Hello,

We build automated guided vehicles that carry 600 kg. Each has two driven wheels, one on each side, and steers by their difference in speed. We need a wheel hub drive: a 165 mm wheel, its motor and its drive electronics in one unit. We will take 4,000 a year.

Each wheel carries 3,000 N, and 1,000 N sideways in turns. It must give 22 N m continuously at 220 rpm, with a motor rated at 530 W, and 66 N m for up to two seconds. Top speed is 2.2 m/s. With the power off, the wheel must hold against 30 N m. We supply 48 V for driving and 24 V at 1 A for control, and allow a continuous draw of 600 W. We expect 10,000 hours of driving at full wheel load.

Our bracket is fixed. It has four M8 bolts in two rows 140 mm apart, centred on the axle, 58 and 95.5 mm inboard of the tyre's outer face. Two 8 mm dowels lie in the same rows, one at 73 and one at 80.5 mm. The seating face is 5 mm off the axle's centre line. Leads aside, the unit may be 170 mm long along the axle and weigh 10 kg.

It works indoors at 0 to 40 °C, on wet and dusty floors, so IP54. A worn tyre must come off in the vehicle without opening the drive. Commands come over CAN or RS485. One stop input must remove the torque and hold the wheel even if the controller hangs. The leads end in our 3-way power, 2-way braking resistor (10 ohms) and 18-way signal plugs.

The works price should stay under €420. We expect a maker with machining, gear cutting, grinding, winding, sheet metal and board assembly, and with suppliers for castings, forgings, extrusions, mouldings, sintered parts and heat treatment.

Regards,
Vehicle purchasing

**Design reasoning**

**What the floor and the bracket ask**

At the tread, 22 N m is 22 / 0.0825 = 267 N of pull, and 66 N m is 800 N. The top speed of 2.2 m/s is 255 rpm. The wheel overhangs the bracket. With the tyre's middle 19.75 mm from its outer face, the floor load acts 38 mm outside the first pair of bolts. In a turn, 1,000 N at the tread adds 82.5 N m. That pair then takes (3,000 × 75.75 + 82,500) / 37.5 = 8.3 kN, or 4.1 kN a bolt. I make the mounting lugs 15 mm thick. With the bolt about 10 mm from the lug's root and 28 mm of lug working, bending is about 40 MPa, without the notch at the root's 1.5 mm blend. The fatigue margin there still has to be worked out for the casting's temper.

**Gears in the wheel, motor behind it**

The simplest drive would be a direct one, with the motor in the rim. At 50 kPa of peak shear in the air gap and a gap radius of 65 mm, 66 N m needs 50 mm of active length. A geared motor with a 32 mm gap radius needs 24 mm at the same shear. The direct motor would take four times the magnet area, and its brake would have to hold the full 30 N m. The price aim speaks against it.

So I gear the motor down 9:1. The motor turns at 1,980 rpm for 220 at the wheel, and one planetary stage does it: sun 12 teeth, planets 48, ring 108, module 0.8. Three planets fit evenly, since (12 + 108) / 3 is a whole number, and their tips clear each other by 2 mm. I hold the carrier still and let the ring turn. The ring then carries the wheel directly, and the carrier bolts straight to the motor housing. With the ring fixed instead, the wheel would have to reach round it from the carrier.

Peak torque at the sun, with an estimated 6 % gear loss, is 66 / 9 / 0.94 = 7.8 N m. That is 7.8 / 0.0048 / 3 = 542 N on each mesh. Over a 9.5 mm face, contact stress at the sun is about 1,300 MPa, so sun and planets are case-hardened 16MnCr5. The ring meets the planets on an inside curve and sees only about 420 MPa. Tempered 42CrMo4, broached and then nitrided, is enough and avoids quenching a thin ring after its teeth are cut. Its bearing seats are wider than the teeth, so the broach passes through.

The ring runs on two 80 × 100 × 10 bearings, one on each side of the gears, with centres 21 mm apart. Side by side they would be 10 mm apart, and a turn alone would load each with 8.3 kN. Spread, the outer one takes 2.0 kN from the floor and 3.9 kN from the turn, 6.0 kN in all, against a rating of 12.7 kN. The outer bearing sits on a cap screwed to the carrier's posts. The price of this layout is space: the planets' teeth sweep past the bearings' inner rings, 1 mm from the outer one and 0.5 mm from the inner one, before 0.2 mm of end play.

**A motor that sheds its heat outward**

An inner rotor puts the wound stator against the housing. I choose 12 slots and 10 poles, a 104 mm stator and a 24 mm stack of 0.5 mm sheet. My estimate is 2.74 N m at 12.5 A rms, or 23 N m at the wheel, and 68 N m at 40 A rms. The stack is shrunk into the housing by 0.08 mm. At 85 °C the aluminium has outgrown the steel by about 0.07 mm, so a 4 mm pin keys the stack as well.

The sun is cut on the rotor shaft. Its 8 mm neck sees 16 × 7.8 / (π × 0.008³) = 78 MPa in torsion. The brake goes on the motor shaft, where 4 N m holds 36 N m at the wheel. It is a bought spring-applied unit, 74 mm across, screwed under the end shield. The rotor runs on two 6001 bearings, the front one located and the rear one preloaded by a wave washer.

**Castings, forgings and one O-ring size**

Aluminium keeps the weight down. Milled from a block, the motor housing would leave about four fifths as chips, so it is gravity die cast in A356 round a steel core. Its bores are finished in one chucking. The end shield, driver cover and gear cover are pressure die cast in A380. The carrier and the wheel hub are forged C45, then turned. The tread is polyurethane, cast onto the hub's rim.

The four round static joints use one O-ring size, 101 × 1.5. A V-ring running on a stainless disc closes the turning gap, and a lip seal on the shaft keeps grease out of the windings.

**Driver and leads**

The driver sits in a finned cover at the back. Its power board lies against a plateau in the roof over a thermal pad, and the control board hangs below it on 15 mm standoffs. A magnet on the shaft's end faces the encoder board. The stop input shuts a buffer between the controller and the motor bridge's six gates and both brake switches, so it doesn't depend on firmware.

The four power wires and the signal cable leave through a window in the cover's side. A grommet seals them, and a cable tie shut in behind it takes their pull. No lead crosses a turning joint. Inside, the motor's three leads come up through a slot in the end shield and run round its well. That gives enough length to lay the driver beside the motor while it is plugged in.

**Building it, and changing the tyre**

The reducer is built on the carrier with the rotor already in it, closed on its grease, and guided into the housing against the magnets' pull. The end shield follows with the brake released, and eight long M5 screws tie shield, housing and carrier together. Then come the encoder, the driver and the wheel.

The wheel hub is held by eight M5 screws from the outer face. The gear cover has four M3 screws of its own, so it stays shut when the tyre comes off. The hub's long cone leads to a short pilot, so it doesn't jam.

**Against the brief**

- Wheel 165 mm, bracket pattern and plugs: met.
- Length: met, 152 mm over the fins.
- Mass: met on a budget of 9.0 kg; the pieces add up to an estimated 7.7 kg.
- 3,000 N and 1,000 N: not shown yet. The bearings have margin by calculation, 6.0 kN against 12.7; the lugs' fatigue is open, and the whole path is to be tested.
- 10,000 hours: to be tested. Running straight, the outer wheel bearing reaches (12.7 / 2.04)³ = 241 million turns, about 15,800 h at 255 rpm. Turns at the full 1,000 N load it with up to 6.0 kN, at which it reaches only (12.7 / 6.0)³ = 9.5 million turns, or about 620 h. Such turns may thus fill about 240 of the 10,000 hours. The buyer has to tell us their share; if it is higher, this bearing must be larger. Gears, needle bearings and tread are open too.
- 22 N m at 220 rpm: to be tested. It needs about 540 W at the shaft with my gear loss, slightly over the 530 W rating; the motor's estimated torque covers it. The rating relies on the vehicle's bracket as a heat sink; how much heat it can take is a question to the buyer.
- 66 N m for two seconds: to be tested. The margin is 3 %, and the transistors reach an estimated 149 °C, so the firmware ends the peak by then.
- 2.2 m/s: to be tested. The motor's own voltage peaks at about 43 V there, which leaves 5 V.
- 600 W draw: to be tested. 540 W at the shaft and an estimated 35 W of copper loss make 575 W before iron and driver losses, which must be worked out against the 25 W left.
- 24 V at 1 A: met. The brake takes 16 / 24 = 0.67 A to open and the logic at most 0.2 A, together 0.87 A.
- Holding 30 N m: met, 36 N m.
- IP54 and 0 to 40 °C: to be tested.
- Tyre change: met.
- CAN and RS485: to be tested.
- Stop input: missed. That it works with the controller hung is to be tested, but it has a single channel and is no certified safe torque off. One failed part could keep a loaded vehicle driving at someone, so before release the stop input must get a second, separate channel that cuts the supply of the gate drivers and the brake coil. Its circuit, its room on the boards and the safety level it reaches have to be worked out; the model doesn't have it.
- Price: not costed, so the €420 isn't shown; pieces and assembly have to be priced at 4,000 a year. The small geared motor, the castings, the common O-ring and the drawn-cup planet bearings serve it.

One limit remains in hard stops. The 10 ohm resistor takes only 63² / 10 = 400 W at the 63 V switching point, and the battery must absorb the rest. A full or disconnected battery can't, so the firmware cuts the motor's braking to what the resistor takes whenever the supply climbs past that point. At 2.2 m/s, or 26.7 rad/s, this leaves about 400 / 26.7 = 15 N m at the wheel, before losses. A harder stop without the battery is missed: for it, the vehicle's control must close both wheels' spring brakes together, since one alone would swing the vehicle round. Before release, how it does so has to be agreed with the buyer, and whether each brake stands the heat of a stop from 2.2 m/s has to be tested. The model doesn't have this joint closing.

design.py (build123d, millimetres) builds the pieces and their assembly, and ends with product, the parts list, where each made piece names the folder of its shop programs. Its other words: bodies: what moves as one, the first standing still; joins: how the copies of a body hold; joints: a tree, each at 0 in the pose drawn; couples: gears, screws, belts and cables; cables: drawn only; order: each copy with the way it comes from, and how far; show: about six seconds of the product at work; stands: false if it is held, hung or bolted down; mounted: what a wall, door or bench holds; part_of: the larger machine; in_place: wound, tied or threaded where it sits; carries: the load of its use; yearly: how many are made in a year; spec: the ratings, loads, sizes and flows of such a product; drives: what moves each axis; tolerances: datums, sizes and fits that matter, by piece. Part 1 of 3:

FILE: design.py
"""Integrated servo wheel for guided vehicles: 165 mm tyre, 9:1 planetary reducer, 530 W motor, brake, encoder and driver."""
import math

from build123d import *


# The wheel's axis is z, and z = 0 is the tyre's outer face. Names with Z_ are heights in the product.
# A turned profile is a list of (diameter, z) or (diameter, z, chamfer), in the piece's own coordinates.

# ---- Threads and fits
PITCH = {2.5: 0.45, 3: 0.5, 4: 0.7, 5: 0.8, 6: 1.0}
TAP_DRILL = {2.5: 2.05, 3: 2.5, 4: 3.3, 5: 4.2, 6: 5.0}
CLEAR = {2.5: 2.9, 3: 3.4, 4: 4.5, 5: 5.5, 6: 6.6}
SINK = 2.24  # countersink's diameter, in thread diameters (ISO 10642)
DRILL_POINT = 140
SLIP = 0.05  # play of a spigot, taken off the shaft
CLOSE = 0.03  # play of a pilot that carries a bearing, taken off the shaft
PRESS = 0.02  # interference of a dowel or a drawn cup
SHRUNK = 0.08  # interference of the stator in its housing
CORD, GLAND = 1.5, 1.2  # O-ring cord, and the gap that squeezes it by a fifth
O_RING_D, GLAND_D, GROOVE_W = 101, 104.6, 2  # one size serves all four joints

# ---- Tyre and hub
TYRE_D, TYRE_W, TYRE_EDGE, TYRE_CROWN = 165, 39.5, 3, 120
DIAMONDS, DIAMOND_ROWS, DIAMOND_STEP, DIAMOND_H = 168, 28, 1.2, 0.22
HUB_D, HUB_BORE, HUB_EYE, HUB_WEB = 139, 124, 95, 4.5
HUB_PILOT, HUB_CONE = 4.5, 125  # a long cone leads to a pilot too short to jam
HUB_MOUTH, HUB_MOUTH_L = 127.2, 4  # it clears the seal disc
KEY_GROOVES, KEY_GROOVE_W, KEY_GROOVE_D = (8, 27.5), 4, 137  # they and a knurl between them lock the tread to the rim
WHEEL_PCD = 114
WHEEL_SCREWS = [22.5 + 45 * k for k in range(8)]
CAP_LID_SCREWS = [90 * k for k in range(4)]

# ---- Planetary reducer: carrier fixed, ring turns, 108 / 12 = 9
MODULE, PRESSURE_ANGLE, SHIFT, BACKLASH = 0.8, 20, 0.3, 0.04
SUN_TEETH, PLANET_TEETH, RING_TEETH = 12, 48, 108
CASE = 0.2 * MODULE  # depth of the teeth's hard skin
PLANET_AT = MODULE * (SUN_TEETH + PLANET_TEETH) / 2
PLANETS, POSTS = (0, 120, 240), (60, 180, 300)
PLANET_W, Z_PLANET = 9.5, 19  # the teeth sweep past the wheel bearings' inner rings
PIN_D, PIN_L, Z_PIN = 8, 30, 8
NEEDLE_OD, NEEDLE_L = 12, 8  # HK0808
WASHER_D, WASHER_T, SPACER_T, END_PLAY = 14, 0.5, 3, 0.2  # the play is on each side of a planet
POCKET_R, POST_BORE, POST_SCREW_AT = 20.5, 38, 29
MAIN_D, MAIN_OD, MAIN_W = 80, 100, 10  # bearing 61816
MAIN_SHOULDER, RING_RELIEF, SHIM_T = 85, 94, 0.5
Z_GEAR_COVER, GEAR_COVER_T = 0.5, 2.5
Z_RING = HUB_WEB + GEAR_COVER_T
Z_OUTER_BEARING, Z_INNER_BEARING = 8, 29
RING_L = Z_INNER_BEARING + MAIN_W - Z_RING  # its collar backs the whole inner bearing, and reaches into the seal disc's dish
V_RING_D, V_RING_STEP = 106, 9.5
Z_CAP = 5
Z_POST_END = Z_PLANET - END_PLAY - SPACER_T
Z_POCKET = Z_PLANET + PLANET_W + END_PLAY + WASHER_T
CAP_BORE, CAP_SEAT, CAP_PILOT, CAP_PILOT_L = 16, 6.5, 73, 2

# ---- Carrier flange and motor housing
Z_FLANGE, FLANGE_D, FLANGE_T, NOTCH_R, NOTCH_AT = 40, 121, 6, 2.5, 135
DISC_D = V_RING_D + 20  # the counterface that a V-ring of type L asks for
DISC_T, DISC_STEP, DISC_CONE, DISC_SLOPE, DISC_BEND = 0.5, 3, 104.6, 50, 2
Z_DISC = Z_FLANGE - DISC_STEP - DISC_T
Z_HOUSING = Z_FLANGE + FLANGE_T
BODY_D, BODY_FLATS, HOUSING_L = 122, 110, 61.5
REAR_BORE, SPIGOT_L, FRONT_SPIGOT_L = 101, 4, 6.5
LUG_SPAN, LUG_L, LUG_T, LUG_SEAT, LUG_START, LUG_CHAMFER = 160, 57.5, 15, 5, 2, 1.2
# The vehicle's bracket: four M8 bolts on 140 x 37.5 and two dowels 8 H7.
BOLT_ROWS, BOLT_D, BOLT_FIRST, BOLT_PITCH, DOWEL_D, DOWEL_STEP = 140, 9, 12, 37.5, 8, 15
LUG_BOLTS = [(side * BOLT_ROWS / 2, BOLT_FIRST + k * BOLT_PITCH) for side in (1, -1) for k in (0, 1)]
LUG_DOWELS = [(BOLT_ROWS / 2, BOLT_FIRST + BOLT_PITCH - DOWEL_STEP), (-BOLT_ROWS / 2, BOLT_FIRST + DOWEL_STEP)]
EJECTOR_DEEP = 0.2
# The ejectors' marks on a lug and beside the nameplate: diameter and place.
EJECTORS = [(7, (BOLT_ROWS / 2, LUG_SEAT - LUG_T, 23)), *[(8, (side * 21, -BODY_FLATS / 2, HOUSING_L / 2)) for side in (1, -1)]]
LUG_DRAFT, LUG_BLEND, SEAT_STOCK = 1.5, 1.5, 1.2
BODY_PCD = 113.5
TIE_SCREWS = [quarter + a for quarter in (0, 90, 180, 270) for a in (30, 60)]
SHIELD_SCREWS = (50, 140, 230, 320)
JACK_HOLE, JACK_SINK = 310, 5.2
CLOCK_PIN, CLOCK_PIN_D, CLOCK_PIN_L, CLOCK_PIN_UP = 130, 4, 10, 3
PLATE_W, PLATE_L, PLATE_T, PLATE_R = 32, 56, 0.3, 2

# ---- Motor: 12 slots, 10 poles
STATOR_D, STATOR_BORE, SHEET, SHEETS, Z_STACK = 104, 64, 0.5, 48, 53.5
STACK = SHEET * SHEETS
Z_STACK_MID = Z_STACK + STACK / 2
STATOR_SEAT_D = STATOR_D - SHRUNK
STATOR_PIN_L, STATOR_NOTCH_W, STATOR_NOTCH_AT = 5, CLOCK_PIN_D + 0.1, 49.6  # a pin under the nameplate keys the stack
BOND = 0.1  # play on the diameter of a bonded stack
SLOTS, TOOTH_W, TOOTH_ROOT, SHOE_ROOT, SHOE_TIP, SLOT_MOUTH, SLOT_FLOOR = 12, 9, 46, 34.5, 33.3, 2.6, 47.3
FORMER_T, FORMER_WALL, FORMER_RIM, FORMER_D, LINER_T = 1.3, 1.6, 6, 98, 0.25
NEEDLE_LANE = 2.5  # left between neighbouring coils, for the winding needle
COIL_HEAD = 5.2
COIL_SECTIONS = [(35, 3.9), (38.5, COIL_HEAD), (45.7, COIL_HEAD)]  # place along the tooth, and the head's height there
HEAD_ROOM = (57, FORMER_D + 0.8)  # the carrier's recess for the coils' heads
POLES, CORE_D, MAGNET_T, MAGNET_ARC, BAND_T = 10, 56, 3.2, 30, 0.3
CORE_SEAT, CORE_KEY_W, CORE_KEY_DEEP, CORE_HOLE_D, CORE_HOLE_AT = 18, 4, 1.3, 10, 18.5
NIB_W, NIB_H, TAB_W, TAB_H = 2.6, 0.8, CORE_KEY_W - BOND, CORE_KEY_DEEP - 0.15

# ---- Rotor shaft, its bearings and seal
ROTOR_D, ROTOR_OD, ROTOR_W = 12, 28, 8  # bearing 6001
Z_SHAFT, SUN_W, NECK_D, Z_JOURNAL, Z_SHAFT_END = 18, 11, 8, 36.4, 105
Z_FRONT_BEARING, Z_REAR_BEARING = 38.5, 96.5
SEAL_D, SEAL_OD, SEAL_W, Z_SEAL = 15, 25, 5, 47.2
SHAFT_CLIP_D, SHAFT_CLIP_T, BORE_CLIP_D, BORE_CLIP_T = 11.5, 1, 29.4, 1.2  # DIN 471 and DIN 472 grooves
COLLAR_D = 21
WAVE_H = 1.4
HOLDER_D, HOLDER_H, STEM_D, STEM_L, SENSE_D, SENSE_T = 10, 4, 5, 6, 6, 2.5

# ---- Brake
BRAKE_D, BRAKE_L, BRAKE_COIL, BRAKE_PILOT, BRAKE_PCD, BRAKE_BORE = 74, 19, 11, 36, 62, 14
BRAKE_SCREWS = (60, 180, 300)
BRAKE_HUB_L, Z_BRAKE_HUB = 12, 84.3
BRAKE_SQUARE, BRAKE_CORNERS = 30, 35  # the rear bearing passes through the disc's square
KEY_W, KEY_L, KEY_DEEP = 5, 10, 3  # DIN 6885
Z_KEY = Z_BRAKE_HUB + BRAKE_HUB_L / 2

# ---- End shield
Z_SHIELD, SHIELD_T = Z_HOUSING + HOUSING_L, 4
LAND_D, LAND_H, WELL_D = 101, 2.2, 95
LEAD_SLOT_AT, LEAD_SLOT_W, LEAD_SLOT_FROM, LEAD_SLOT_ARC = 42.2, 10.4, 163, 34  # the motor's plugs pass through it
ENCODER_POST_AT, ENCODER_POST_H = 21, 3.7
INNER_DRAFT = 3

# ---- Driver cover
COVER_GAP = 0.2  # under its rim, which presses the O-ring into the end shield's groove
Z_COVER, Z_COVER_TOP = Z_SHIELD + SHIELD_T + COVER_GAP, 142
COVER_D, COVER_H, COVER_DRAFT = 104, Z_COVER_TOP - Z_COVER, 0.7
COVER_WALL, COVER_ROOF, COVER_ROOM_DRAFT = 2.6, 3, 1.7
COVER_PCD, COVER_SCREWS, RECESS_W, RECESS_DEEP = 96, (45, 135, 225, 315), 8.1, 4
RELIEF_D, RELIEF_H = 10, 7  # room behind the heads and washers of the tie screws
FIN_H, FIN_T, FIN_PITCH, FIN_DRAFT, FIN_ROUND = 10, 3, 9.5, 2, 0.5
FIN_ENDS = [(-54.5, 50.3), (-54.5, 48.3), (-43.5, 43.5), (-28.8, 28.8), (-26, 26)]  # from the middle outward
BOSS_D, BOSS_DIMPLE, BOARD_PITCH = 7, 4, 50
BOARD_SCREWS = [(x * BOARD_PITCH / 2, y * BOARD_PITCH / 2) for x in (1, -1) for y in (1, -1)]
PAD_W, PAD_AT, PAD_BLEND = 34, 55.6, 4  # the seat of the cable block
WINDOW_W, WINDOW_H, Z_WINDOW = 17, 12, 131  # the harness's inner plugs pass through it
COOL_W, COOL_R, COOL_Y, COOL_H, COOL_GAP = 40, 8, 10, 2, 0.8  # plateau over the bridge
COOL_PAD_W, COOL_PAD_R, COOL_PAD_T = 39, 7.5, 1

# ---- Cable block and grommet: x across, y up, z out from the cover
BLOCK_W, BLOCK_H, BLOCK_T, BLOCK_WALL = 33, 21, 12.7, 1.8
BLOCK_BEVEL, BLOCK_SLOPE, BLOCK_SHOULDER = 6, 10, 7.9
BLOCK_PITCH = 10
BLOCK_SCREWS = [(x * 13.5, -5.3 - k * BLOCK_PITCH) for x in (1, -1) for k in (0, 1)]
BLOCK_NOTCH_W, BLOCK_SEAT = 5.4, 4.2
GASKET_W, GASKET_T, GASKET_SQUEEZED, GASKET_R, GASKET_EAR, GASKET_SPAN = 22, 1, 0.8, 1, 4.6, 32
GASKET_WINDOW, GASKET_WINDOW_Y = (WINDOW_W + 1, WINDOW_H + 1, 3), Z_WINDOW - Z_COVER_TOP
GROMMET_AT = PAD_AT + GASKET_SQUEEZED
GROMMET_W, GROMMET_T, GROMMET_L, GROMMET_NECK, GROMMET_OUT = 18, 10, 2.6, 16, 1.6
SIGNAL_D, WIRE_D = 6, 2.4
TIE_W, TIE_T, TIE_HEAD, TIE_BITE = 2.5, 1, 4.2, 0.25
SIGNAL_AT = (3.8, 4.8)
TAN = "#c47a48"
WIRES_AT = {TAN: (-5.4, 3.1), "black": (-2.2, 3.1), "blue": (-5.4, 6.3), "red": (-2.2, 6.3)}

# ---- Boards
BOARD_T, BOARD_HOLE, BOARD_NOTCH = 1.6, 3.2, 7
STANDOFF_L, STANDOFF_FLATS, STUD_L, STUD_NECK = 15, 5.5, 6, 0.75
POWER_D, POWER_BAY_W, POWER_BAY_Y = 94, 34, -29
CONTROL_D, CONTROL_Y = 90, 30
ENCODER_D, ENCODER_FLAT, ENCODER_T = 50, 21, 1.2
Z_POWER = Z_COVER_TOP - COVER_ROOF - COOL_H - COOL_GAP  # its plain side; the parts hang below
Z_CONTROL = Z_POWER - 2 * BOARD_T - STANDOFF_L
Z_ENCODER = Z_SHIELD + ENCODER_POST_H + ENCODER_T  # its plain side; the sensor looks down
# Connectors: the middle of their pins, in the product's x and y.
SUPPLY_AT, RESISTOR_AT, PHASE_AT, STACKER_AT = (-7, -15), (9, -16), (0, 39), (37, 0)
SIGNAL_PORT_AT, ENCODER_PORT_AT = (3, -22), (0, 17.5)
BRAKE_PORT_AT, THERMISTOR_PORT_AT, SENSE_PORT_AT = (12, 25), (3, 23), (-8, 23)  # on the control board's open underside
XT30, XT60, MR60 = (2, 5, 1.9), (2, 7.2, 2.7), (3, 6.5, 3.7)  # the power sockets' pins: number, pitch and hole

UP = (Align.CENTER, Align.CENTER, Align.MIN)
DOWN = (Align.CENTER, Align.CENTER, Align.MAX)


# ---------------------------------------------------------------- sketches and features that many pieces share
def polar(radius, angle):
    return radius * math.cos(math.radians(angle)), radius * math.sin(math.radians(angle))


def on_circle(diameter, angles, *z):
    return [(*polar(diameter / 2, a), *z) for a in angles]


def chamfered(profile):
    """The corners (radius, z) of a turned profile, with its chamfers cut."""
    corners, points = [Vector(p[0] / 2, p[1]) for p in profile], []
    for k, (p, corner) in enumerate(zip(profile, corners)):
        ways = (corners[k - 1], corners[(k + 1) % len(corners)])
        points += [corner + (way - corner).normalized() * p[2] for way in ways] if len(p) > 2 else [corner]
    return [(p.X, p.Y) for p in points]


def half_section(profile):
    with BuildSketch(Plane.XZ) as section:
        with BuildLine():
            Polyline(*chamfered(profile), close=True)
        make_face()
    return section.sketch


def turned(profile):
    with BuildPart() as body:
        revolve(half_section(profile), Axis.Z)
    return body.part


def groove(diameter, floor, start, width):
    return [(diameter, start), (floor, start), (floor, start + width), (diameter, start + width)]


def cone_height(diameter):
    return diameter / 2 / math.tan(math.radians(DRILL_POINT / 2))


def drill_depth(size, depth):
    return depth + 2 * PITCH[size]


def blind_hole(diameter, depth):
    """A drilled hole that goes down from z = 0."""
    return turned([(0, 0), (diameter, 0), (diameter, -depth), (0, -depth - cone_height(diameter))])


def tapped_hole(size, depth):
    """A blind thread that goes down from z = 0, with the tap drill's run-out below it."""
    core, deep = TAP_DRILL[size], drill_depth(size, depth)
    return turned([(0, 0), (size, 0), (size, -depth), (core, -depth), (core, -deep), (0, -deep - cone_height(core))])


def tip_radius(teeth, shift):
    return MODULE * (teeth / 2 + 1 + shift)


def root_radius(teeth, shift):
    return MODULE * (teeth / 2 - 1.25 + shift)


def flank(teeth, shift, low, high, thinner, steps):
    """(radius, half angle of the tooth) along an involute."""
    alpha, pitch = math.radians(PRESSURE_ANGLE), MODULE * teeth / 2
    base = pitch * math.cos(alpha)
    at_base = (math.pi / 2 + 2 * shift * math.tan(alpha)) / teeth - thinner / 2 / pitch + math.tan(alpha) - alpha
    first, last = (math.sqrt(max(r / base, 1) ** 2 - 1) for r in (low, high))
    rolls = [first + (last - first) * k / steps for k in range(steps + 1)]
    return [(base * math.hypot(1, t), math.degrees(at_base - t + math.atan(t))) for t in rolls]


def toothed(teeth, side, root, first=0):
    """A wheel's outline from one flank; a flank that starts above the root circle is led down to it radially."""
    (tip, land), foot = side[-1], side[0][1]
    with BuildLine() as tooth:
        for way in (-1, 1):
            points = [polar(r, way * half) for r, half in side]
            for k in range(0, len(points) - 1, 2):
                ThreePointArc(*points[k:k + 3])
            if side[0][0] > root + 0.01:
                Line(polar(root, way * foot), points[0])
        ThreePointArc(*[polar(tip, way * land) for way in (-1, 0, 1)])
        ThreePointArc(polar(root, foot), polar(root, 180 / teeth), polar(root, 360 / teeth - foot))
    with BuildSketch() as wheel:
        make_face([edge.rotate(Axis.Z, first + 360 * k / teeth) for k in range(teeth) for edge in tooth.edges()])
    return wheel.sketch


def spur(teeth, shift, steps):
    root = root_radius(teeth, shift)
    return toothed(teeth, flank(teeth, shift, root, tip_radius(teeth, shift), BACKLASH, steps), root)


# ---------------------------------------------------------------- wheel
HUB_RIM = [(HUB_D, 0), *[p for z in KEY_GROOVES for p in groove(HUB_D, KEY_GROOVE_D, z, KEY_GROOVE_W)], (HUB_D, TYRE_W)]
HUB = [(HUB_EYE, 0, 0.5), *HUB_RIM, (HUB_MOUTH, TYRE_W, 0.5), (HUB_MOUTH, TYRE_W - HUB_MOUTH_L), (HUB_CONE, TYRE_W - HUB_MOUTH_L - 2),
       (HUB_BORE, HUB_WEB + HUB_PILOT), (HUB_BORE, HUB_WEB), (HUB_EYE, HUB_WEB, 0.5)]


def tread_point(column, row, height=0):
    """A corner of the diamond pattern on the crowned tread."""
    z = (row - DIAMOND_ROWS / 2) * DIAMOND_STEP
    radius = TYRE_D / 2 - DIAMOND_H - TYRE_CROWN + math.sqrt(TYRE_CROWN**2 - z**2) + height
    return Vector(*polar(radius, 180 * column / DIAMONDS), TYRE_W / 2 + z)


def diamond_band():
    """The crowned band: one zigzag column of diamonds, patterned round the wheel."""
    def facet(*corners):
        return Face(Wire.make_polygon(corners))

    facets = [facet(tread_point(-1, edge), tread_point(1, edge), tread_point(0, row)) for edge, row in ((0, 1), (DIAMOND_ROWS, DIAMOND_ROWS - 1))]
    for row in range(1, DIAMOND_ROWS):
        at = row % 2
        base = [tread_point(at - 1, row), tread_point(at, row - 1), tread_point(at + 1, row), tread_point(at, row + 1)]
        facets += [facet(base[k - 1], base[k], tread_point(at, row, DIAMOND_H)) for k in range(4)]
    column = Shell(facets)
    sector = Shell([f for k in range(12) for f in column.rotate(Axis.Z, 360 * k / DIAMONDS).faces()])
    skin = [f for k in range(0, DIAMONDS, 12) for f in sector.rotate(Axis.Z, 360 * k / DIAMONDS).faces()]
    sides = [facet(*[tread_point(2 * k + 1, row) for k in range(DIAMONDS)]) for row in (0, DIAMOND_ROWS)]
    return Solid(Shell(skin + sides))


def tyre_body():
    shoulder = tread_point(0, 0).X + 0.03
    with BuildPart() as tyre:
        with BuildSketch(Plane.XZ) as section:
            Rectangle(shoulder, TYRE_W, align=(Align.MIN, Align.MIN))
            fillet(section.vertices().group_by(Axis.X)[-1], TYRE_EDGE)
        revolve(axis=Axis.Z)
        add(diamond_band(), clean=False)
    return tyre.part


def make_tread():
    with BuildPart() as tread:
        add(tyre_body(), clean=False)
        revolve(half_section([(0, 0), *HUB_RIM, (0, TYRE_W)]), Axis.Z, clean=False, mode=Mode.SUBTRACT)
    return tread.part


def make_wheel_hub():
    with BuildPart() as hub:
        revolve(half_section(HUB), Axis.Z)
        with Locations(*[Location(p, (180, 0, 0)) for p in on_circle(WHEEL_PCD, WHEEL_SCREWS, 0)]):
            CounterSinkHole(CLEAR[5] / 2, SINK * 5 / 2, HUB_WEB, 90)
    return hub.part


GEAR_COVER_SEAT, GEAR_COVER_FLOOR, GEAR_COVER_R, GEAR_COVER_SPIGOT = Z_RING - Z_GEAR_COVER, 3, 0.6, MAIN_OD - 0.1
GEAR_COVER = [(0, 0), (HUB_EYE - 0.4, 0, 0.5), (HUB_EYE - 0.4, GEAR_COVER_SEAT - GEAR_COVER_T), (HUB_BORE - 1.5, GEAR_COVER_SEAT - GEAR_COVER_T, 0.4),
              (HUB_BORE - 1.5, GEAR_COVER_SEAT), (GEAR_COVER_SPIGOT, GEAR_COVER_SEAT), (GEAR_COVER_SPIGOT, GEAR_COVER_SEAT + 0.8, 0.3),
              (MAIN_SHOULDER + 4, GEAR_COVER_SEAT + 0.8), (MAIN_SHOULDER + 3, GEAR_COVER_FLOOR), (0, GEAR_COVER_FLOOR)]


def make_gear_cover():
    with BuildPart() as cover:
        revolve(half_section(GEAR_COVER), Axis.Z)
        fillet(cover.edges().filter_by(GeomType.CIRCLE).filter_by_position(Axis.Z, GEAR_COVER_FLOOR, GEAR_COVER_FLOOR), GEAR_COVER_R)
        with Locations(*on_circle(WHEEL_PCD, WHEEL_SCREWS, 0)):
            Hole(CLEAR[5] / 2)
        with Locations(*[Location(p, (180, 0, 0)) for p in on_circle(WHEEL_PCD, CAP_LID_SCREWS, GEAR_COVER_SEAT - GEAR_COVER_T)]):
            CounterSinkHole(CLEAR[3] / 2, SINK * 3 / 2, GEAR_COVER_T, 90)
    return cover.part


# ---------------------------------------------------------------- reducer
RING_TIP = MODULE * (RING_TEETH / 2 - 1 - SHIFT)
RING_SPACE = flank(RING_TEETH, -SHIFT, RING_TIP, MODULE * (RING_TEETH / 2 + 1.25 - SHIFT), -BACKLASH, 2)
RING_SEATS = (Z_OUTER_BEARING + MAIN_W - Z_RING, Z_INNER_BEARING - Z_RING)
RING_FACE = (Z_PLANET - Z_RING, Z_PLANET + PLANET_W - Z_RING)
WHEEL_THREAD, LID_THREAD = 11, 6.5
RING_OD, RING_BORE = HUB_BORE - SLIP, MAIN_OD - 0.03  # the bores lie near N6, for outer rings that turn
RING = [(GLAND_D, 0), (RING_OD, 0, 0.5), (RING_OD, RING_L - V_RING_STEP, 0.5), (V_RING_D, RING_L - V_RING_STEP), (V_RING_D, RING_L, 1.5),
        (RING_BORE, RING_L, 0.5), (RING_BORE, RING_SEATS[1]), (RING_RELIEF, RING_SEATS[1]), (RING_RELIEF - 1, RING_FACE[1]), (2 * RING_TIP - 0.2, RING_FACE[1]),
        (2 * RING_TIP - 0.2, RING_FACE[0]), (RING_RELIEF - 1, RING_FACE[0]), (RING_RELIEF, RING_SEATS[0]), (RING_BORE, RING_SEATS[0]), (RING_BORE, GLAND, 0.3), (GLAND_D, GLAND)]


def make_ring_gear():
    with BuildPart() as ring:
        revolve(half_section(RING), Axis.Z)
        extrude(toothed(RING_TEETH, RING_SPACE, RING_TIP, 180 / RING_TEETH), RING_L, dir=(0, 0, 1), mode=Mode.SUBTRACT)
        with Locations(*[Location(p, (180, 0, 0)) for p in on_circle(WHEEL_PCD, WHEEL_SCREWS, 0)]):
            add(tapped_hole(5, WHEEL_THREAD), mode=Mode.SUBTRACT)
        with Locations(*[Location(p, (180, 0, 0)) for p in on_circle(WHEEL_PCD, CAP_LID_SCREWS, 0)]):
            add(tapped_hole(3, LID_THREAD), mode=Mode.SUBTRACT)
    return ring.part


PLANET_D = 2 * tip_radius(PLANET_TEETH, -SHIFT)
PLANET_BORE = NEEDLE_OD - PRESS  # N6, for the drawn cup
PLANET = [(PLANET_BORE, 0, 0.3), (PLANET_D + 0.02, 0), (PLANET_D + 0.02, PLANET_W), (PLANET_BORE, PLANET_W, 0.3)]


def make_planet():
    with BuildPart() as planet:
        extrude(spur(PLANET_TEETH, -SHIFT, 2), PLANET_W, dir=(0, 0, 1))
        revolve(half_section(PLANET), Axis.Z, mode=Mode.INTERSECT)
    return planet.part


POST_END, POCKET_FLOOR = Z_POST_END - Z_FLANGE, Z_POCKET - Z_FLANGE
JOURNAL_END = Z_INNER_BEARING + MAIN_W - Z_FLANGE
FRONT_SEAT, SEAL_SEAT = Z_FRONT_BEARING + ROTOR_W - Z_FLANGE, Z_SEAL - Z_FLANGE
CARRIER_BACK, POST_SHOULDER = FLANGE_T + FRONT_SPIGOT_L, POST_END + CAP_PILOT_L + 0.3
CARRIER_SPIGOT, CARRIER_GLAND = STATOR_SEAT_D - SLIP, STATOR_SEAT_D - 2 * GLAND
PIN_SEAT, PIN_HOLE, POST_THREAD = PIN_D - PRESS, Z_PIN + PIN_L + 1 - Z_POCKET, 9.5
CARRIER = [(POST_BORE, POST_END), (CAP_PILOT - CLOSE, POST_END, 0.5), (CAP_PILOT - CLOSE, POST_SHOULDER), (MAIN_D - 1, POST_SHOULDER, 0.5), (MAIN_D - 1, POCKET_FLOOR - 1),
           (MAIN_D, POCKET_FLOOR), (MAIN_D, JOURNAL_END), (MAIN_SHOULDER, JOURNAL_END), (MAIN_SHOULDER, 0), (FLANGE_D, 0, 0.3), (FLANGE_D, FLANGE_T, 0.3), (CARRIER_SPIGOT, FLANGE_T),
           *groove(CARRIER_SPIGOT, CARRIER_GLAND, FLANGE_T + 1, GROOVE_W), (CARRIER_SPIGOT, CARRIER_BACK, 0.4),
           (SEAL_OD, CARRIER_BACK, 0.5), (SEAL_OD, SEAL_SEAT), (SEAL_OD - 2, SEAL_SEAT), (SEAL_OD - 2, FRONT_SEAT), (ROTOR_OD, FRONT_SEAT),
           *groove(ROTOR_OD, BORE_CLIP_D, FRONT_SEAT - ROTOR_W, -BORE_CLIP_T - 0.1), (ROTOR_OD, POCKET_FLOOR, 0.5), (POST_BORE, POCKET_FLOOR)]


def make_carrier():
    """The black flange, with the journal of the inner wheel bearing and three posts between the planets."""
    with BuildPart() as carrier:
        revolve(half_section(CARRIER), Axis.Z)
        revolve(half_section(groove(*HEAD_ROOM, FLANGE_T, FRONT_SPIGOT_L)), Axis.Z, mode=Mode.SUBTRACT)
        with Locations(*on_circle(2 * PLANET_AT, PLANETS, POCKET_FLOOR)):
            Cylinder(POCKET_R, POCKET_FLOOR - POST_END, align=DOWN, mode=Mode.SUBTRACT)
        with Locations(*[Location(p, (180, 0, 0)) for p in on_circle(2 * PLANET_AT, PLANETS, POCKET_FLOOR)]):
            add(blind_hole(PIN_SEAT, PIN_HOLE), mode=Mode.SUBTRACT)
        with Locations(*[Location(p, (180, 0, 0)) for p in on_circle(2 * POST_SCREW_AT, POSTS, POST_END)]):
            add(tapped_hole(6, POST_THREAD), mode=Mode.SUBTRACT)
        with Locations(*on_circle(BODY_PCD, TIE_SCREWS, 0)):
            Hole(5 / 2)
        with Locations(polar(FLANGE_D / 2, NOTCH_AT)):
            Hole(NOTCH_R)
    return carrier.part


CAP_L, CAP_LIP = Z_POST_END - Z_CAP, Z_OUTER_BEARING - SHIM_T - Z_CAP
CAP_RIM = CAP_L + CAP_PILOT_L
CAP = [(CAP_BORE, 0, 0.5), (MAIN_SHOULDER, 0, 0.5), (MAIN_SHOULDER, CAP_LIP), (MAIN_D, CAP_LIP), (MAIN_D, CAP_RIM, 0.5),
       (CAP_PILOT, CAP_RIM, 0.3), (CAP_PILOT, CAP_L), (CAP_BORE, CAP_L, 0.5)]
CAP_COUNTERBORE, CAP_PIN_D, CAP_PIN_HOLE, CAP_VENT = 11, PIN_D + CLOSE, Z_POST_END - Z_PIN + 0.7, 4


def make_carrier_cap():
    """The journal of the outer wheel bearing: its rim centres it on the posts, and its stepped holes keep the planet pins in."""
    with BuildPart() as cap:
        revolve(half_section(CAP), Axis.Z)
        with Locations(*on_circle(2 * PLANET_AT, PLANETS, CAP_L)):
            add(blind_hole(CAP_PIN_D, CAP_PIN_HOLE), mode=Mode.SUBTRACT)
            Hole(CAP_VENT / 2)
        with Locations(*[Location(p, (180, 0, 0)) for p in on_circle(2 * POST_SCREW_AT, POSTS, 0)]):
            CounterBoreHole(CLEAR[6] / 2, CAP_COUNTERBORE / 2, CAP_SEAT)
    return cap.part


DISC_BORE = MAIN_SHOULDER + 0.4


def dished_sheet(bore, outer):
    """A ring of sheet, pressed to a step: its inner flat lies on the flange, its rim at z = 0."""
    run, shift = DISC_STEP / math.tan(math.radians(DISC_SLOPE)), DISC_T * math.tan(math.radians(DISC_SLOPE / 2))
    with BuildPart() as sheet:
        with BuildSketch(Plane.XZ) as section:
            under = [(DISC_CONE / 2, DISC_STEP), (DISC_CONE / 2 + run, 0)]
            over = [(r + shift, z + DISC_T) for r, z in under]
            Polygon((bore / 2, DISC_STEP), *under, (outer / 2, 0), (outer / 2, DISC_T), *over[::-1], (bore / 2, DISC_STEP + DISC_T), align=None)
            for corners, radius in (((under[0], over[1]), DISC_BEND), ((under[1], over[0]), DISC_BEND + DISC_T)):
                fillet([section.vertices().sort_by_distance(corner)[0] for corner in corners], radius)
        revolve(axis=Axis.Z)
    return sheet.part


def make_seal_disc():
    """The V-ring's counterface; it stands off the flange, and covers the tie screws' ends."""
    with BuildPart() as disc:
        add(dished_sheet(DISC_BORE, DISC_D))
    return disc.part


# ---------------------------------------------------------------- motor
SUN_D = 2 * (tip_radius(SUN_TEETH, SHIFT) - 0.1 * MODULE)  # topped, so that the tips' land is wider than their case
SHAFT_L = Z_SHAFT_END - Z_SHAFT
# The shaft's shoulders, from the sun's end.
AT_JOURNAL, AT_CLIP, AT_SEAL, AT_CORE, AT_COLLAR, AT_BRAKE, AT_REAR = (z - Z_SHAFT for z in (
    Z_JOURNAL, Z_FRONT_BEARING, Z_FRONT_BEARING + ROTOR_W, Z_STACK - 0.3, Z_STACK + STACK, Z_BRAKE_HUB, Z_REAR_BEARING))
CENTRE_D, STEM_HOLE, JOURNAL_D = 3, STEM_L + 1.5, ROTOR_D + PRESS / 2  # the journals lie near m5
SHAFT = [(0, CENTRE_D / 2 / math.tan(math.radians(30))), (CENTRE_D, 0), (SUN_D + 0.02, 0, 0.4), (SUN_D + 0.02, SUN_W), (NECK_D, SUN_W),
         (NECK_D, AT_JOURNAL), (JOURNAL_D, AT_JOURNAL, 0.3),
         *groove(JOURNAL_D, SHAFT_CLIP_D, AT_CLIP - SHAFT_CLIP_T - 0.1, SHAFT_CLIP_T + 0.1), (JOURNAL_D, AT_SEAL), (SEAL_D, AT_SEAL, 0.5), (SEAL_D, AT_CORE),
         (CORE_SEAT - BOND, AT_CORE, 0.3), (CORE_SEAT - BOND, AT_COLLAR), (COLLAR_D, AT_COLLAR, 0.3), (COLLAR_D, AT_BRAKE, 0.3), (BRAKE_BORE - 0.03, AT_BRAKE),
         (BRAKE_BORE - 0.03, AT_REAR, 0.3), (JOURNAL_D, AT_REAR), (JOURNAL_D, SHAFT_L, 0.5), (STEM_D, SHAFT_L, 0.5),
         (STEM_D, SHAFT_L - STEM_HOLE), (0, SHAFT_L - STEM_HOLE - cone_height(STEM_D))]
# Keyways on +x: width, floor, and the centres of their round ends.
KEYWAYS = [(CORE_KEY_W, CORE_SEAT / 2 - CORE_KEY_DEEP, AT_CORE - 1, AT_COLLAR + 1),
           (KEY_W, BRAKE_BORE / 2 - KEY_DEEP, Z_KEY - Z_SHAFT - (KEY_L - KEY_W) / 2, Z_KEY - Z_SHAFT + (KEY_L - KEY_W) / 2)]


def make_rotor_shaft():
    """The sun is cut on the shaft's end; the neck behind it lets the hob run out."""
    with BuildPart() as shaft:
        revolve(half_section(SHAFT), Axis.Z)
        with BuildSketch():
            Circle(SUN_D)
            add(spur(SUN_TEETH, SHIFT, 6), mode=Mode.SUBTRACT)
        extrude(amount=SUN_W, mode=Mode.SUBTRACT)
        for width, floor, start, end in KEYWAYS:
            with BuildSketch(Plane.YZ.offset(floor)):
                with Locations((0, (start + end) / 2)):
                    SlotCenterToCenter(end - start, width, rotation=90)
        extrude(amount=COLLAR_D / 2, mode=Mode.SUBTRACT)
    return shaft.part


def rotor_outline():
    """Ten nibs space the magnets."""
    with BuildSketch() as outline:
        Circle(CORE_D / 2)
        with PolarLocations(CORE_D / 2, POLES, 180 / POLES):
            Rectangle(2 * NIB_H, NIB_W)
    return outline.sketch


def rotor_bore():
    """The seat on the shaft, with a tab for its keyway."""
    with BuildSketch() as bore:
        Circle(CORE_SEAT / 2)
        with Locations((CORE_SEAT / 2, 0)):
            Rectangle(2 * TAB_H, TAB_W, mode=Mode.SUBTRACT)
    return bore.sketch


CORE_HOLES = on_circle(2 * CORE_HOLE_AT, range(36, 360, 72))


def make_rotor_lamination():
    with BuildPart() as sheet:
        with BuildSketch():
            add(rotor_outline())
            add(rotor_bore(), mode=Mode.SUBTRACT)
            with Locations(*CORE_HOLES):
                Circle(CORE_HOLE_D / 2, mode=Mode.SUBTRACT)
        extrude(amount=SHEET)
    return sheet.part


def slot_corners(inset=0):
    """One slot about +x, from shoe to shoe; inset gives the face of its liner."""
    def beside_tooth(along, across):
        v = Vector(along, across).rotate(Axis.Z, -180 / SLOTS)
        return v.X, v.Y

    root, floor = beside_tooth(TOOTH_ROOT - inset, TOOTH_W / 2 + inset), SLOT_FLOOR - inset
    side = [(SHOE_TIP + 1.1 * inset, -SLOT_MOUTH / 2), beside_tooth(SHOE_ROOT + 0.5 * inset, TOOTH_W / 2 + inset), root, (floor, root[1] + (floor - root[0]) / math.tan(math.pi / SLOTS))]
    return [*side, *[(x, -y) for x, y in side[::-1]]]


SLOT = [(STATOR_BORE / 2 - 1.5, -SLOT_MOUTH / 2), *slot_corners(), (STATOR_BORE / 2 - 1.5, SLOT_MOUTH / 2)]


def make_stator_lamination():
    with BuildPart() as sheet:
        with BuildSketch():
            Circle(STATOR_D / 2)
            Circle(STATOR_BORE / 2, mode=Mode.SUBTRACT)
            with PolarLocations(0, SLOTS, 180 / SLOTS):
                Polygon(*SLOT, align=None, mode=Mode.SUBTRACT)
            with Locations((0, -STATOR_NOTCH_AT)):
                Rectangle(STATOR_NOTCH_W, STATOR_PIN_L, align=(Align.CENTER, Align.MAX), mode=Mode.SUBTRACT)
        extrude(amount=SHEET)
    return sheet.part


def make_coil_former():
    """It lies on the stack's end at z = 0, where the slot liners' ends locate it."""
    with BuildPart() as former:
        with BuildSketch():
            Circle(FORMER_D / 2)
            Circle(STATOR_BORE / 2 + 0.4, mode=Mode.SUBTRACT)
            with PolarLocations(0, SLOTS, 180 / SLOTS):
                Polygon(*SLOT, align=None, mode=Mode.SUBTRACT)
        extrude(amount=FORMER_T)
        rim = FORMER_D - 2 * FORMER_WALL
        revolve(half_section([(rim, FORMER_T), (FORMER_D, FORMER_T), (FORMER_D - 0.15, FORMER_RIM), (rim + 0.15, FORMER_RIM)]), Axis.Z)
        with BuildSketch(Plane.XY.offset(FORMER_T)):
            with PolarLocations(SHOE_ROOT - FORMER_T / 2, SLOTS):
                Rectangle(FORMER_T, TOOTH_W - 0.4)  # keeps the coil's head out of the air gap
        extrude(amount=FORMER_RIM - FORMER_T, taper=1)
    return former.part


HOLDER = [(0, -STEM_L), (STEM_D - SLIP, -STEM_L, 0.4), (STEM_D - SLIP, 0), (HOLDER_D, 0), (HOLDER_D, HOLDER_H, 0.3),
          (SENSE_D + SLIP, HOLDER_H, 0.3), (SENSE_D + SLIP, HOLDER_H - SENSE_T), (0, HOLDER_H - SENSE_T)]


def make_magnet_holder():
    with BuildPart() as holder:
        revolve(half_section(HOLDER), Axis.Z)
    return holder.part


# ---------------------------------------------------------------- housings
STATOR_SEAT = Z_STACK + STACK - Z_HOUSING
HOUSING_BORE = [(GLAND_D, HOUSING_L), (GLAND_D, HOUSING_L - GLAND), (REAR_BORE, HOUSING_L - GLAND, 0.3), (REAR_BORE, STATOR_SEAT),
                (STATOR_SEAT_D, STATOR_SEAT), (STATOR_SEAT_D, 1), (STATOR_D + 1, 0)]
BODY_CHAMFER, SHIELD_THREAD, SEAT_FROM = 0.4, 9.5, BODY_D / 2 + 0.1
STATOR_PIN_AT = (0, -BODY_FLATS / 2, Z_STACK_MID - Z_HOUSING)
HOUSING = [(BODY_D, 0, BODY_CHAMFER), (BODY_D, HOUSING_L, BODY_CHAMFER), *HOUSING_BORE]


def housing_body():
    """The barrel with its flats, still overlong, and both lugs drafted from the die's parting at y = 0."""
    with BuildPart() as body:
        with BuildSketch(Plane.XZ) as outline:
            with Locations((0, LUG_START + LUG_L / 2)):
                Rectangle(LUG_SPAN, LUG_L)
            chamfer(outline.vertices(), LUG_CHAMFER)
        extrude(outline.sketch, LUG_T - LUG_SEAT, taper=LUG_DRAFT)
        extrude(outline.sketch, -LUG_SEAT - SEAT_STOCK, taper=LUG_DRAFT)
        chamfer(body.faces().sort_by(Axis.Y)[0].edges(), LUG_CHAMFER / 2)
        Cylinder(BODY_D / 2, 3 * HOUSING_L)
        fillet(body.edges(Select.NEW), LUG_BLEND)
        Box(2 * LUG_SPAN, BODY_FLATS, 3 * HOUSING_L, mode=Mode.INTERSECT)
        for diameter, at in EJECTORS:
            with Locations(Location(at, (-90, 0, 0))):
                Cone(diameter / 2, diameter / 2 - 4 * EJECTOR_DEEP, EJECTOR_DEEP, align=UP, mode=Mode.SUBTRACT)
    return body.part


def make_motor_housing():
    with BuildPart() as housing:
        add(housing_body())
        Cylinder(LUG_SPAN, HOUSING_L, align=UP, mode=Mode.INTERSECT)
        for z, way in ((0, 1), (HOUSING_L, -1)):
            revolve(half_section([(BODY_D - 2 * BODY_CHAMFER, z), (BODY_D + 2 * BODY_CHAMFER, z), (BODY_D + 2 * BODY_CHAMFER, z + 2 * way * BODY_CHAMFER)]), Axis.Z, mode=Mode.SUBTRACT)
        revolve(half_section([(0, HOUSING_L), *HOUSING_BORE, (0, 0)]), Axis.Z, mode=Mode.SUBTRACT)
        with Locations(Location(STATOR_PIN_AT, (90, 0, 0))):
            Hole((CLOCK_PIN_D - PRESS) / 2, STATOR_PIN_L)
        with Locations(*[(side * (SEAT_FROM + LUG_T), LUG_SEAT + LUG_T / 2) for side in (1, -1)]):
            Box(2 * LUG_T, LUG_T, HOUSING_L, align=UP, mode=Mode.SUBTRACT)  # the milled seats
        for holes, diameter in ((LUG_BOLTS, BOLT_D), (LUG_DOWELS, DOWEL_D)):
            with Locations(*[Location((x, 0, z), (90, 0, 0)) for x, z in holes]):
                Hole(diameter / 2, LUG_T)
        with Locations(*on_circle(BODY_PCD, TIE_SCREWS, 0)):
            Hole(CLEAR[5] / 2)
        with Locations(*on_circle(BODY_PCD, SHIELD_SCREWS, HOUSING_L)):
            add(tapped_hole(4, SHIELD_THREAD), mode=Mode.SUBTRACT)
        with Locations(*on_circle(BODY_PCD, [CLOCK_PIN], HOUSING_L)):
            add(blind_hole(CLOCK_PIN_D - PRESS, CLOCK_PIN_L - CLOCK_PIN_UP + 1), mode=Mode.SUBTRACT)
    return housing.part


REAR_MOUTH = Z_REAR_BEARING - Z_SHIELD
REAR_FLOOR = REAR_MOUTH + ROTOR_W + WAVE_H
LAND_TOP, COVER_THREAD, SHIELD_EYE, SHIELD_SPIGOT = SHIELD_T + LAND_H, 6.5, 20, REAR_BORE - 0.08
COVER_GLAND = (LAND_D - 0.1, GLAND_D)
SHIELD = [(ROTOR_OD, REAR_MOUTH, 0.5), (BRAKE_PILOT - SLIP, REAR_MOUTH, 0.8), (BRAKE_PILOT - SLIP, -SPIGOT_L), (SHIELD_SPIGOT, -SPIGOT_L, 0.4),
          (SHIELD_SPIGOT, 0), (BODY_D, 0, 0.4), (BODY_D, SHIELD_T, 0.4), (COVER_GLAND[0], SHIELD_T),
          (COVER_GLAND[0], LAND_TOP, 0.3), (SHIELD_EYE, LAND_TOP), (SHIELD_EYE, REAR_FLOOR), (ROTOR_OD, REAR_FLOOR)]
ENCODER_POSTS = [(side * ENCODER_POST_AT, 0) for side in (1, -1)]


def shield_well(stock=0):
    """The cast hollow on the driver's side, less its bosses, and the slot for the motor's leads"""
    with BuildPart() as well:
        with BuildSketch() as floor:
            Circle(WELL_D / 2)
            with Locations(*on_circle(COVER_PCD, COVER_SCREWS)):
                Circle(BOSS_D / 2 + 0.3, mode=Mode.SUBTRACT)
            fillet(floor.vertices(), 1.5)
        extrude(amount=LAND_TOP + 2, taper=-INNER_DRAFT)
        with BuildSketch():
            with Locations(*ENCODER_POSTS):
                Circle(BOSS_D / 2)
        extrude(amount=ENCODER_POST_H + stock, taper=INNER_DRAFT, mode=Mode.SUBTRACT)
        fillet(well.faces().sort_by(Axis.Z)[0].edges(), 0.8)
        with BuildSketch(Plane.XY.offset(1)):
            with BuildLine(mode=Mode.PRIVATE) as way:
                CenterArc((0, 0), LEAD_SLOT_AT, LEAD_SLOT_FROM, LEAD_SLOT_ARC)
            SlotArc(way.wire(), LEAD_SLOT_W)
        extrude(amount=-1 - SPIGOT_L - stock, taper=INNER_DRAFT)
    return well.part


def make_end_shield():
    with BuildPart() as shield:
        revolve(half_section(SHIELD), Axis.Z)
        Box(2 * BODY_D, BODY_FLATS, BODY_D, mode=Mode.INTERSECT)
        add(shield_well(), mode=Mode.SUBTRACT)
        revolve(half_section(groove(*COVER_GLAND, SHIELD_T, COVER_GAP - GLAND)), Axis.Z, mode=Mode.SUBTRACT)
        for diameter, angles, hole in ((BODY_PCD, TIE_SCREWS, CLEAR[5]), (BODY_PCD, SHIELD_SCREWS, CLEAR[4]),
                                       (BODY_PCD, [CLOCK_PIN], CLOCK_PIN_D + 0.1), (BRAKE_PCD, BRAKE_SCREWS, CLEAR[4])):
            with Locations(*on_circle(diameter, angles, 0)):
                Hole(hole / 2)
        with Locations(*on_circle(BODY_PCD, [JACK_HOLE], SHIELD_T)):
            CounterSinkHole(4 / 2, JACK_SINK / 2, SHIELD_T, 90)
        with Locations(*ENCODER_POSTS):
            Hole(3 / 2)
        with Locations(*on_circle(COVER_PCD, COVER_SCREWS, LAND_TOP)):
            add(tapped_hole(3, COVER_THREAD), mode=Mode.SUBTRACT)
    return shield.part


CEILING, COVER_SEAT = COVER_H - COVER_ROOF, Z_SHIELD + LAND_TOP - Z_COVER
BOSS_FACE, STANDOFF_THREAD = Z_POWER - Z_COVER, 5.5
PAD_FRAME = Location((0, -PAD_AT, COVER_H), (90, 0, 0))  # the middle of the pad's top edge


def cover_window():
    with BuildPart() as window:
        with BuildSketch(Plane.XZ.offset(PAD_AT + 1)):
            with Locations((0, Z_WINDOW - Z_COVER)):
                RectangleRounded(WINDOW_W + 0.6, WINDOW_H + 0.6, 3)
        extrude(amount=-11, taper=INNER_DRAFT)
    return window.part


def cover_room(stock=0):
    """The inside: four screw columns, the power board's bosses and the plateau that cools it"""
    with BuildPart() as room:
        with BuildSketch(Plane.XY.offset(-stock)) as mouth:
            Circle(COVER_D / 2 - COVER_WALL)
            with Locations(*on_circle(COVER_PCD, COVER_SCREWS)):
                Circle(4.8, mode=Mode.SUBTRACT)
            fillet(mouth.vertices(), 2)
        extrude(amount=CEILING + stock, taper=COVER_ROOM_DRAFT)
        with BuildSketch(Plane.XY.offset(BOSS_FACE - stock)):
            with Locations(*BOARD_SCREWS):
                Circle(BOSS_D / 2 - 0.3)
        with BuildSketch(Plane.XY.offset(CEILING - COOL_H - stock)):
            with Locations((0, COOL_Y)):
                RectangleRounded(COOL_W, COOL_W, COOL_R)
        extrude(amount=COVER_ROOF + 1, taper=-2 * INNER_DRAFT, mode=Mode.SUBTRACT)
        fillet(room.faces().sort_by(Axis.Z)[-1].edges(), 0.8)
    return room.part


def cover_screw_cores(stock=0):
    """The cored holes of the four long screws"""
    with BuildPart() as cores:
        with Locations(*on_circle(COVER_PCD, COVER_SCREWS, -stock)):
            Cone(2.3, 1.85, COVER_H - RECESS_DEEP + stock, align=UP)
    return cores.part


def cover_casting(stock=0):
    """The cover as it leaves the die, with stock on its rim, bosses and plateau."""
    with BuildPart() as fins:
        with BuildSketch(Plane.XY.offset(COVER_H)) as roots:
            for k, (front, back) in enumerate(FIN_ENDS):
                with Locations(*[(side * (k + 0.5) * FIN_PITCH, (front + back) / 2) for side in (1, -1)]):
                    SlotOverall(back - front, FIN_T, rotation=90)
            with Locations(*BOARD_SCREWS):
                Circle(BOSS_D / 2)
            fillet(roots.vertices().filter_by(lambda v: 1 < abs(abs(v.Y) - BOARD_PITCH / 2) < BOSS_D / 2 and abs(abs(v.X) - BOARD_PITCH / 2) < BOSS_D / 2), 1)
        extrude(amount=FIN_H, taper=FIN_DRAFT)
        fillet(fins.edges().group_by(Axis.Z)[-1], FIN_ROUND)
        with Locations(*[(x, y, COVER_H + FIN_H) for x, y in BOARD_SCREWS]):
            Cone(BOSS_DIMPLE / 2 - 0.2, BOSS_DIMPLE / 2, 1.5, align=DOWN, mode=Mode.SUBTRACT)
    with BuildPart() as recess:
        with BuildSketch(Plane.XY.offset(COVER_H - RECESS_DEEP)):
            with Locations((COVER_PCD / 2 + 5, 0)):
                SlotCenterToCenter(10, RECESS_W - 0.4)
        extrude(amount=RECESS_DEEP + 0.1, taper=-INNER_DRAFT)
    with BuildPart() as cover:
        with BuildSketch(Plane.XY.offset(-stock)) as outline:
            Circle(COVER_D / 2 + 0.15)
            Rectangle(PAD_W + 0.4, PAD_AT + 0.7, align=(Align.CENTER, Align.MAX))
            fillet(outline.vertices().filter_by_position(Axis.Y, -PAD_AT, -1), PAD_BLEND)
            fillet(outline.vertices().group_by(Axis.Y)[0], 1.5)
        extrude(amount=COVER_H + stock, taper=COVER_DRAFT)
        fillet(cover.edges().group_by(Axis.Z)[-1], 0.5)
        add(fins.part)
        roof = cover.faces().filter_by(Plane.XY).sort_by(SortBy.AREA)[-2]
        fillet([edge for root in roof.inner_wires() for edge in root.edges()], FIN_ROUND)
        add(cover_room(stock), mode=Mode.SUBTRACT)
        with PolarLocations(0, len(COVER_SCREWS), COVER_SCREWS[0]):
            add(recess.part, mode=Mode.SUBTRACT)
        add([cover_screw_cores(stock), cover_window()], mode=Mode.SUBTRACT)
    return cover.part


BLOCK_THREAD = 4.8

def make_driver_cover():
    with BuildPart() as cover:
        add(cover_casting())
        split(bisect_by=Plane.XZ.offset(PAD_AT), keep=Keep.BOTTOM)
        Cylinder(LAND_D / 2, COVER_SEAT, align=UP, mode=Mode.SUBTRACT)  # register on the end shield
        with Locations(*on_circle(BODY_PCD, TIE_SCREWS)):
            Cylinder(RELIEF_D / 2, RELIEF_H, align=UP, mode=Mode.SUBTRACT)
        with Locations(*[Location((x, y, BOSS_FACE), (180, 0, 0)) for x, y in BOARD_SCREWS]):
            add(tapped_hole(3, STANDOFF_THREAD), mode=Mode.SUBTRACT)
        with Locations(*[PAD_FRAME * Pos(x, y) for x, y in BLOCK_SCREWS]):
            add(tapped_hole(2.5, BLOCK_THREAD), mode=Mode.SUBTRACT)
    return cover.part


GROMMET_Y = BLOCK_WALL - BLOCK_H  # where the grommet's collar bears inside the block
TIE_Y = GROMMET_Y + GROMMET_L


def block_room():
    """The hollow in which the leads turn, the grommet's doorway, the gasket's channel and the screw holes"""
    with BuildPart() as room:
        with BuildSketch():
            with Locations((0, -BLOCK_H / 2)):
                Rectangle(GROMMET_W, BLOCK_H - 2 * BLOCK_WALL)
            with Locations(*[(side * GROMMET_W / 2, TIE_Y + 0.1) for side in (1, -1)]):
                Rectangle(2.4, 1.2, align=(Align.CENTER, Align.MIN), mode=Mode.SUBTRACT)  # ribs behind the grommet's collar
        extrude(amount=GASKET_SQUEEZED + GROMMET_T, taper=1)
        with BuildSketch(Plane.XY.offset(GASKET_SQUEEZED + SIGNAL_AT[1] + SIGNAL_D / 2 + 0.1)):
            with Locations((0, TIE_Y + TIE_W + 0.1)):
                Rectangle(GROMMET_W + 1, 1.1, align=(Align.CENTER, Align.MIN))  # a rib behind the cable tie
        extrude(amount=GROMMET_T / 2, taper=-1, mode=Mode.SUBTRACT)
        slope = math.degrees(math.atan2(BLOCK_T - BLOCK_SHOULDER, BLOCK_SLOPE))
        with Locations(Location((0, 0, BLOCK_SHOULDER - BLOCK_WALL), (-slope, 0, 0))):
            Box(BLOCK_W, 2 * BLOCK_H, BLOCK_T, align=UP, mode=Mode.SUBTRACT)
        with BuildSketch():
            with Locations((0, -BLOCK_H)):
                Rectangle(GROMMET_NECK, 3 * BLOCK_WALL)
        extrude(amount=GASKET_SQUEEZED + GROMMET_T - 1, taper=INNER_DRAFT)
        with BuildSketch():
            with Locations((0, -BLOCK_H / 2)):
                Rectangle(GASKET_W + 0.6, BLOCK_H + 2)
                Rectangle(BLOCK_W + 2, GASKET_EAR + 0.3)
        extrude(amount=GASKET_SQUEEZED, taper=2 * INNER_DRAFT)
        with Locations(*BLOCK_SCREWS):
            Cone(CLEAR[2.5] / 2 + 0.08, CLEAR[2.5] / 2, BLOCK_SEAT, align=UP)
        with BuildSketch():
            with Locations(*[(x, y - BLOCK_PITCH / 2) for x, y in BLOCK_SCREWS[::2]]):
                SlotOverall(3.4, 2.6, rotation=90)  # cored between the screws
        extrude(amount=BLOCK_SHOULDER - BLOCK_WALL, taper=2)
    return room.part


def block_body():
    with BuildPart() as block:
        with BuildSketch() as foot:
            RectangleRounded(BLOCK_W, BLOCK_H, 1, align=(Align.CENTER, Align.MAX))
        extrude(amount=BLOCK_T, taper=1)
        with BuildSketch(Plane.XZ):
            Polygon((-BLOCK_W / 2, -1), (BLOCK_W / 2, -1), (BLOCK_W / 2, BLOCK_SHOULDER), (BLOCK_W / 2 - BLOCK_BEVEL, BLOCK_T),
                    (BLOCK_BEVEL - BLOCK_W / 2, BLOCK_T), (-BLOCK_W / 2, BLOCK_SHOULDER), align=None)
        extrude(amount=BLOCK_H, mode=Mode.INTERSECT)
        with BuildSketch(Plane.YZ):
            Polygon((0, BLOCK_SHOULDER), (0, BLOCK_T), (-BLOCK_SLOPE, BLOCK_T), align=None)
        extrude(amount=BLOCK_W, both=True, mode=Mode.SUBTRACT)
        with BuildSketch(Plane.XY.offset(BLOCK_SEAT)):
            with Locations(*[(x + math.copysign(3, x), y) for x, y in BLOCK_SCREWS]):
                SlotCenterToCenter(6, BLOCK_NOTCH_W - 0.3)
        extrude(amount=BLOCK_T, taper=-1, mode=Mode.SUBTRACT)
    return block.part


def make_cable_block():
    with BuildPart() as block:
        add(block_body())
        add(block_room(), mode=Mode.SUBTRACT)
    return block.part


def make_block_gasket():
    """Two ears locate it between the block's feet."""
    with BuildPart() as gasket:
        with BuildSketch():
            with Locations((0, -BLOCK_H / 2)):
                RectangleRounded(GASKET_W, BLOCK_H, GASKET_R)
                RectangleRounded(GASKET_SPAN, GASKET_EAR, GASKET_R)
            with Locations((0, GASKET_WINDOW_Y)):
                RectangleRounded(*GASKET_WINDOW, mode=Mode.SUBTRACT)
        extrude(amount=GASKET_T)
    return gasket.part


SQUEEZE = 1.1  # the block presses this out of the grommet's height, which closes it on the leads


def make_cable_grommet():
    """Along z as the leads run: the neck below z = 0, the collar above; y = 0 lies on the gasket."""
    with BuildPart() as grommet:
        for width, thick, length in ((GROMMET_W, GROMMET_T, GROMMET_L), (GROMMET_NECK, GROMMET_T - 1, -BLOCK_WALL - GROMMET_OUT)):
            with BuildSketch():
                RectangleRounded(width + SQUEEZE / 2, thick + SQUEEZE, 0.5, align=(Align.CENTER, Align.MAX))
            extrude(amount=length, taper=1)
        for (x, out), diameter in [(SIGNAL_AT, SIGNAL_D), *[(at, WIRE_D) for at in WIRES_AT.values()]]:
            with Locations((x, -out)):
                Hole(diameter / 2)
    return grommet.part


def make_nameplate():
    with BuildPart() as plate:
        with BuildSketch():
            RectangleRounded(PLATE_W, PLATE_L, PLATE_R)
        extrude(amount=PLATE_T)
    return plate.part


def make_thermal_pad():
    with BuildPart() as pad:
        with BuildSketch():
            RectangleRounded(COOL_PAD_W, COOL_PAD_W, COOL_PAD_R)
        extrude(amount=COOL_PAD_T)
    return pad.part


# ---------------------------------------------------------------- boards, bare
def make_power_board():
    with BuildPart() as board:
        with BuildSketch() as outline:
            Circle(POWER_D / 2)
            with Locations(*on_circle(COVER_PCD, COVER_SCREWS)):
                Circle(BOARD_NOTCH, mode=Mode.SUBTRACT)
            with Locations((0, POWER_BAY_Y)):
                Rectangle(POWER_BAY_W, POWER_D, align=(Align.CENTER, Align.MAX), mode=Mode.SUBTRACT)
            fillet(outline.vertices(), 1)
            with Locations(*BOARD_SCREWS):
                Circle(BOARD_HOLE / 2, mode=Mode.SUBTRACT)
            for (x, y), (pins, pitch, hole) in ((SUPPLY_AT, XT60), (RESISTOR_AT, XT30), (PHASE_AT, MR60)):
                with Locations((-x, y)):  # the board hangs face down
                    with GridLocations(pitch, 0, pins, 1):
                        Circle(hole / 2, mode=Mode.SUBTRACT)
        extrude(amount=BOARD_T)
    return board.part


def make_control_board():
    with BuildPart() as board:
        with BuildSketch() as outline:
            Circle(CONTROL_D / 2)
            Rectangle(CONTROL_D + 2, 2 * CONTROL_Y, mode=Mode.INTERSECT)
            with Locations(*on_circle(COVER_PCD, COVER_SCREWS)):
                Circle(BOARD_NOTCH, mode=Mode.SUBTRACT)
            fillet(outline.vertices(), 1)
            with Locations(*BOARD_SCREWS):
                Circle(BOARD_HOLE / 2, mode=Mode.SUBTRACT)
        extrude(amount=BOARD_T)
    return board.part


def make_encoder_board():
    with BuildPart() as board:
        with BuildSketch():
            Circle(ENCODER_D / 2)
            Rectangle(ENCODER_D + 2, 2 * ENCODER_FLAT, mode=Mode.INTERSECT)
            with Locations(*ENCODER_POSTS):
                Circle(BOARD_HOLE / 2, mode=Mode.SUBTRACT)
        extrude(amount=ENCODER_T)
    return board.part


# ---------------------------------------------------------------- bought parts
BONDED_T = 1
SOCKET_HEADS = {2.5: (4.5, 2), 3: (5.5, 2.5), 4: (7, 3), 5: (8.5, 4), 6: (10, 5)}  # ISO 4762: head, key


def shank(size, length):
    return [(0, -length), (size, -length, 0.12 * size)]


def make_cap_screw(size, length):
    head, key = SOCKET_HEADS[size]
    with BuildPart() as screw:
        revolve(half_section([*shank(size, length), (size, 0), (head, 0), (head, size, 0.09 * size), (0, size)]), Axis.Z)
        with BuildSketch(Plane.XY.offset(size)):
            RegularPolygon(key / 2, 6, major_radius=False)
        extrude(amount=-0.55 * size, mode=Mode.SUBTRACT)
    return screw.part


def make_sunk_screw(size, length, key):
    with BuildPart() as screw:
        revolve(half_section([*shank(size, length), (size, -(SINK - 1) * size / 2), (SINK * size, 0), (0, 0)]), Axis.Z)
        with BuildSketch():
            RegularPolygon(key / 2, 6, major_radius=False)
        extrude(amount=-0.38 * size, mode=Mode.SUBTRACT)
    return screw.part


def make_ring(bore, outer, height):
    with BuildPart() as ring:
        Cylinder(outer / 2, height, align=UP)
        Hole(bore / 2)
    return ring.part
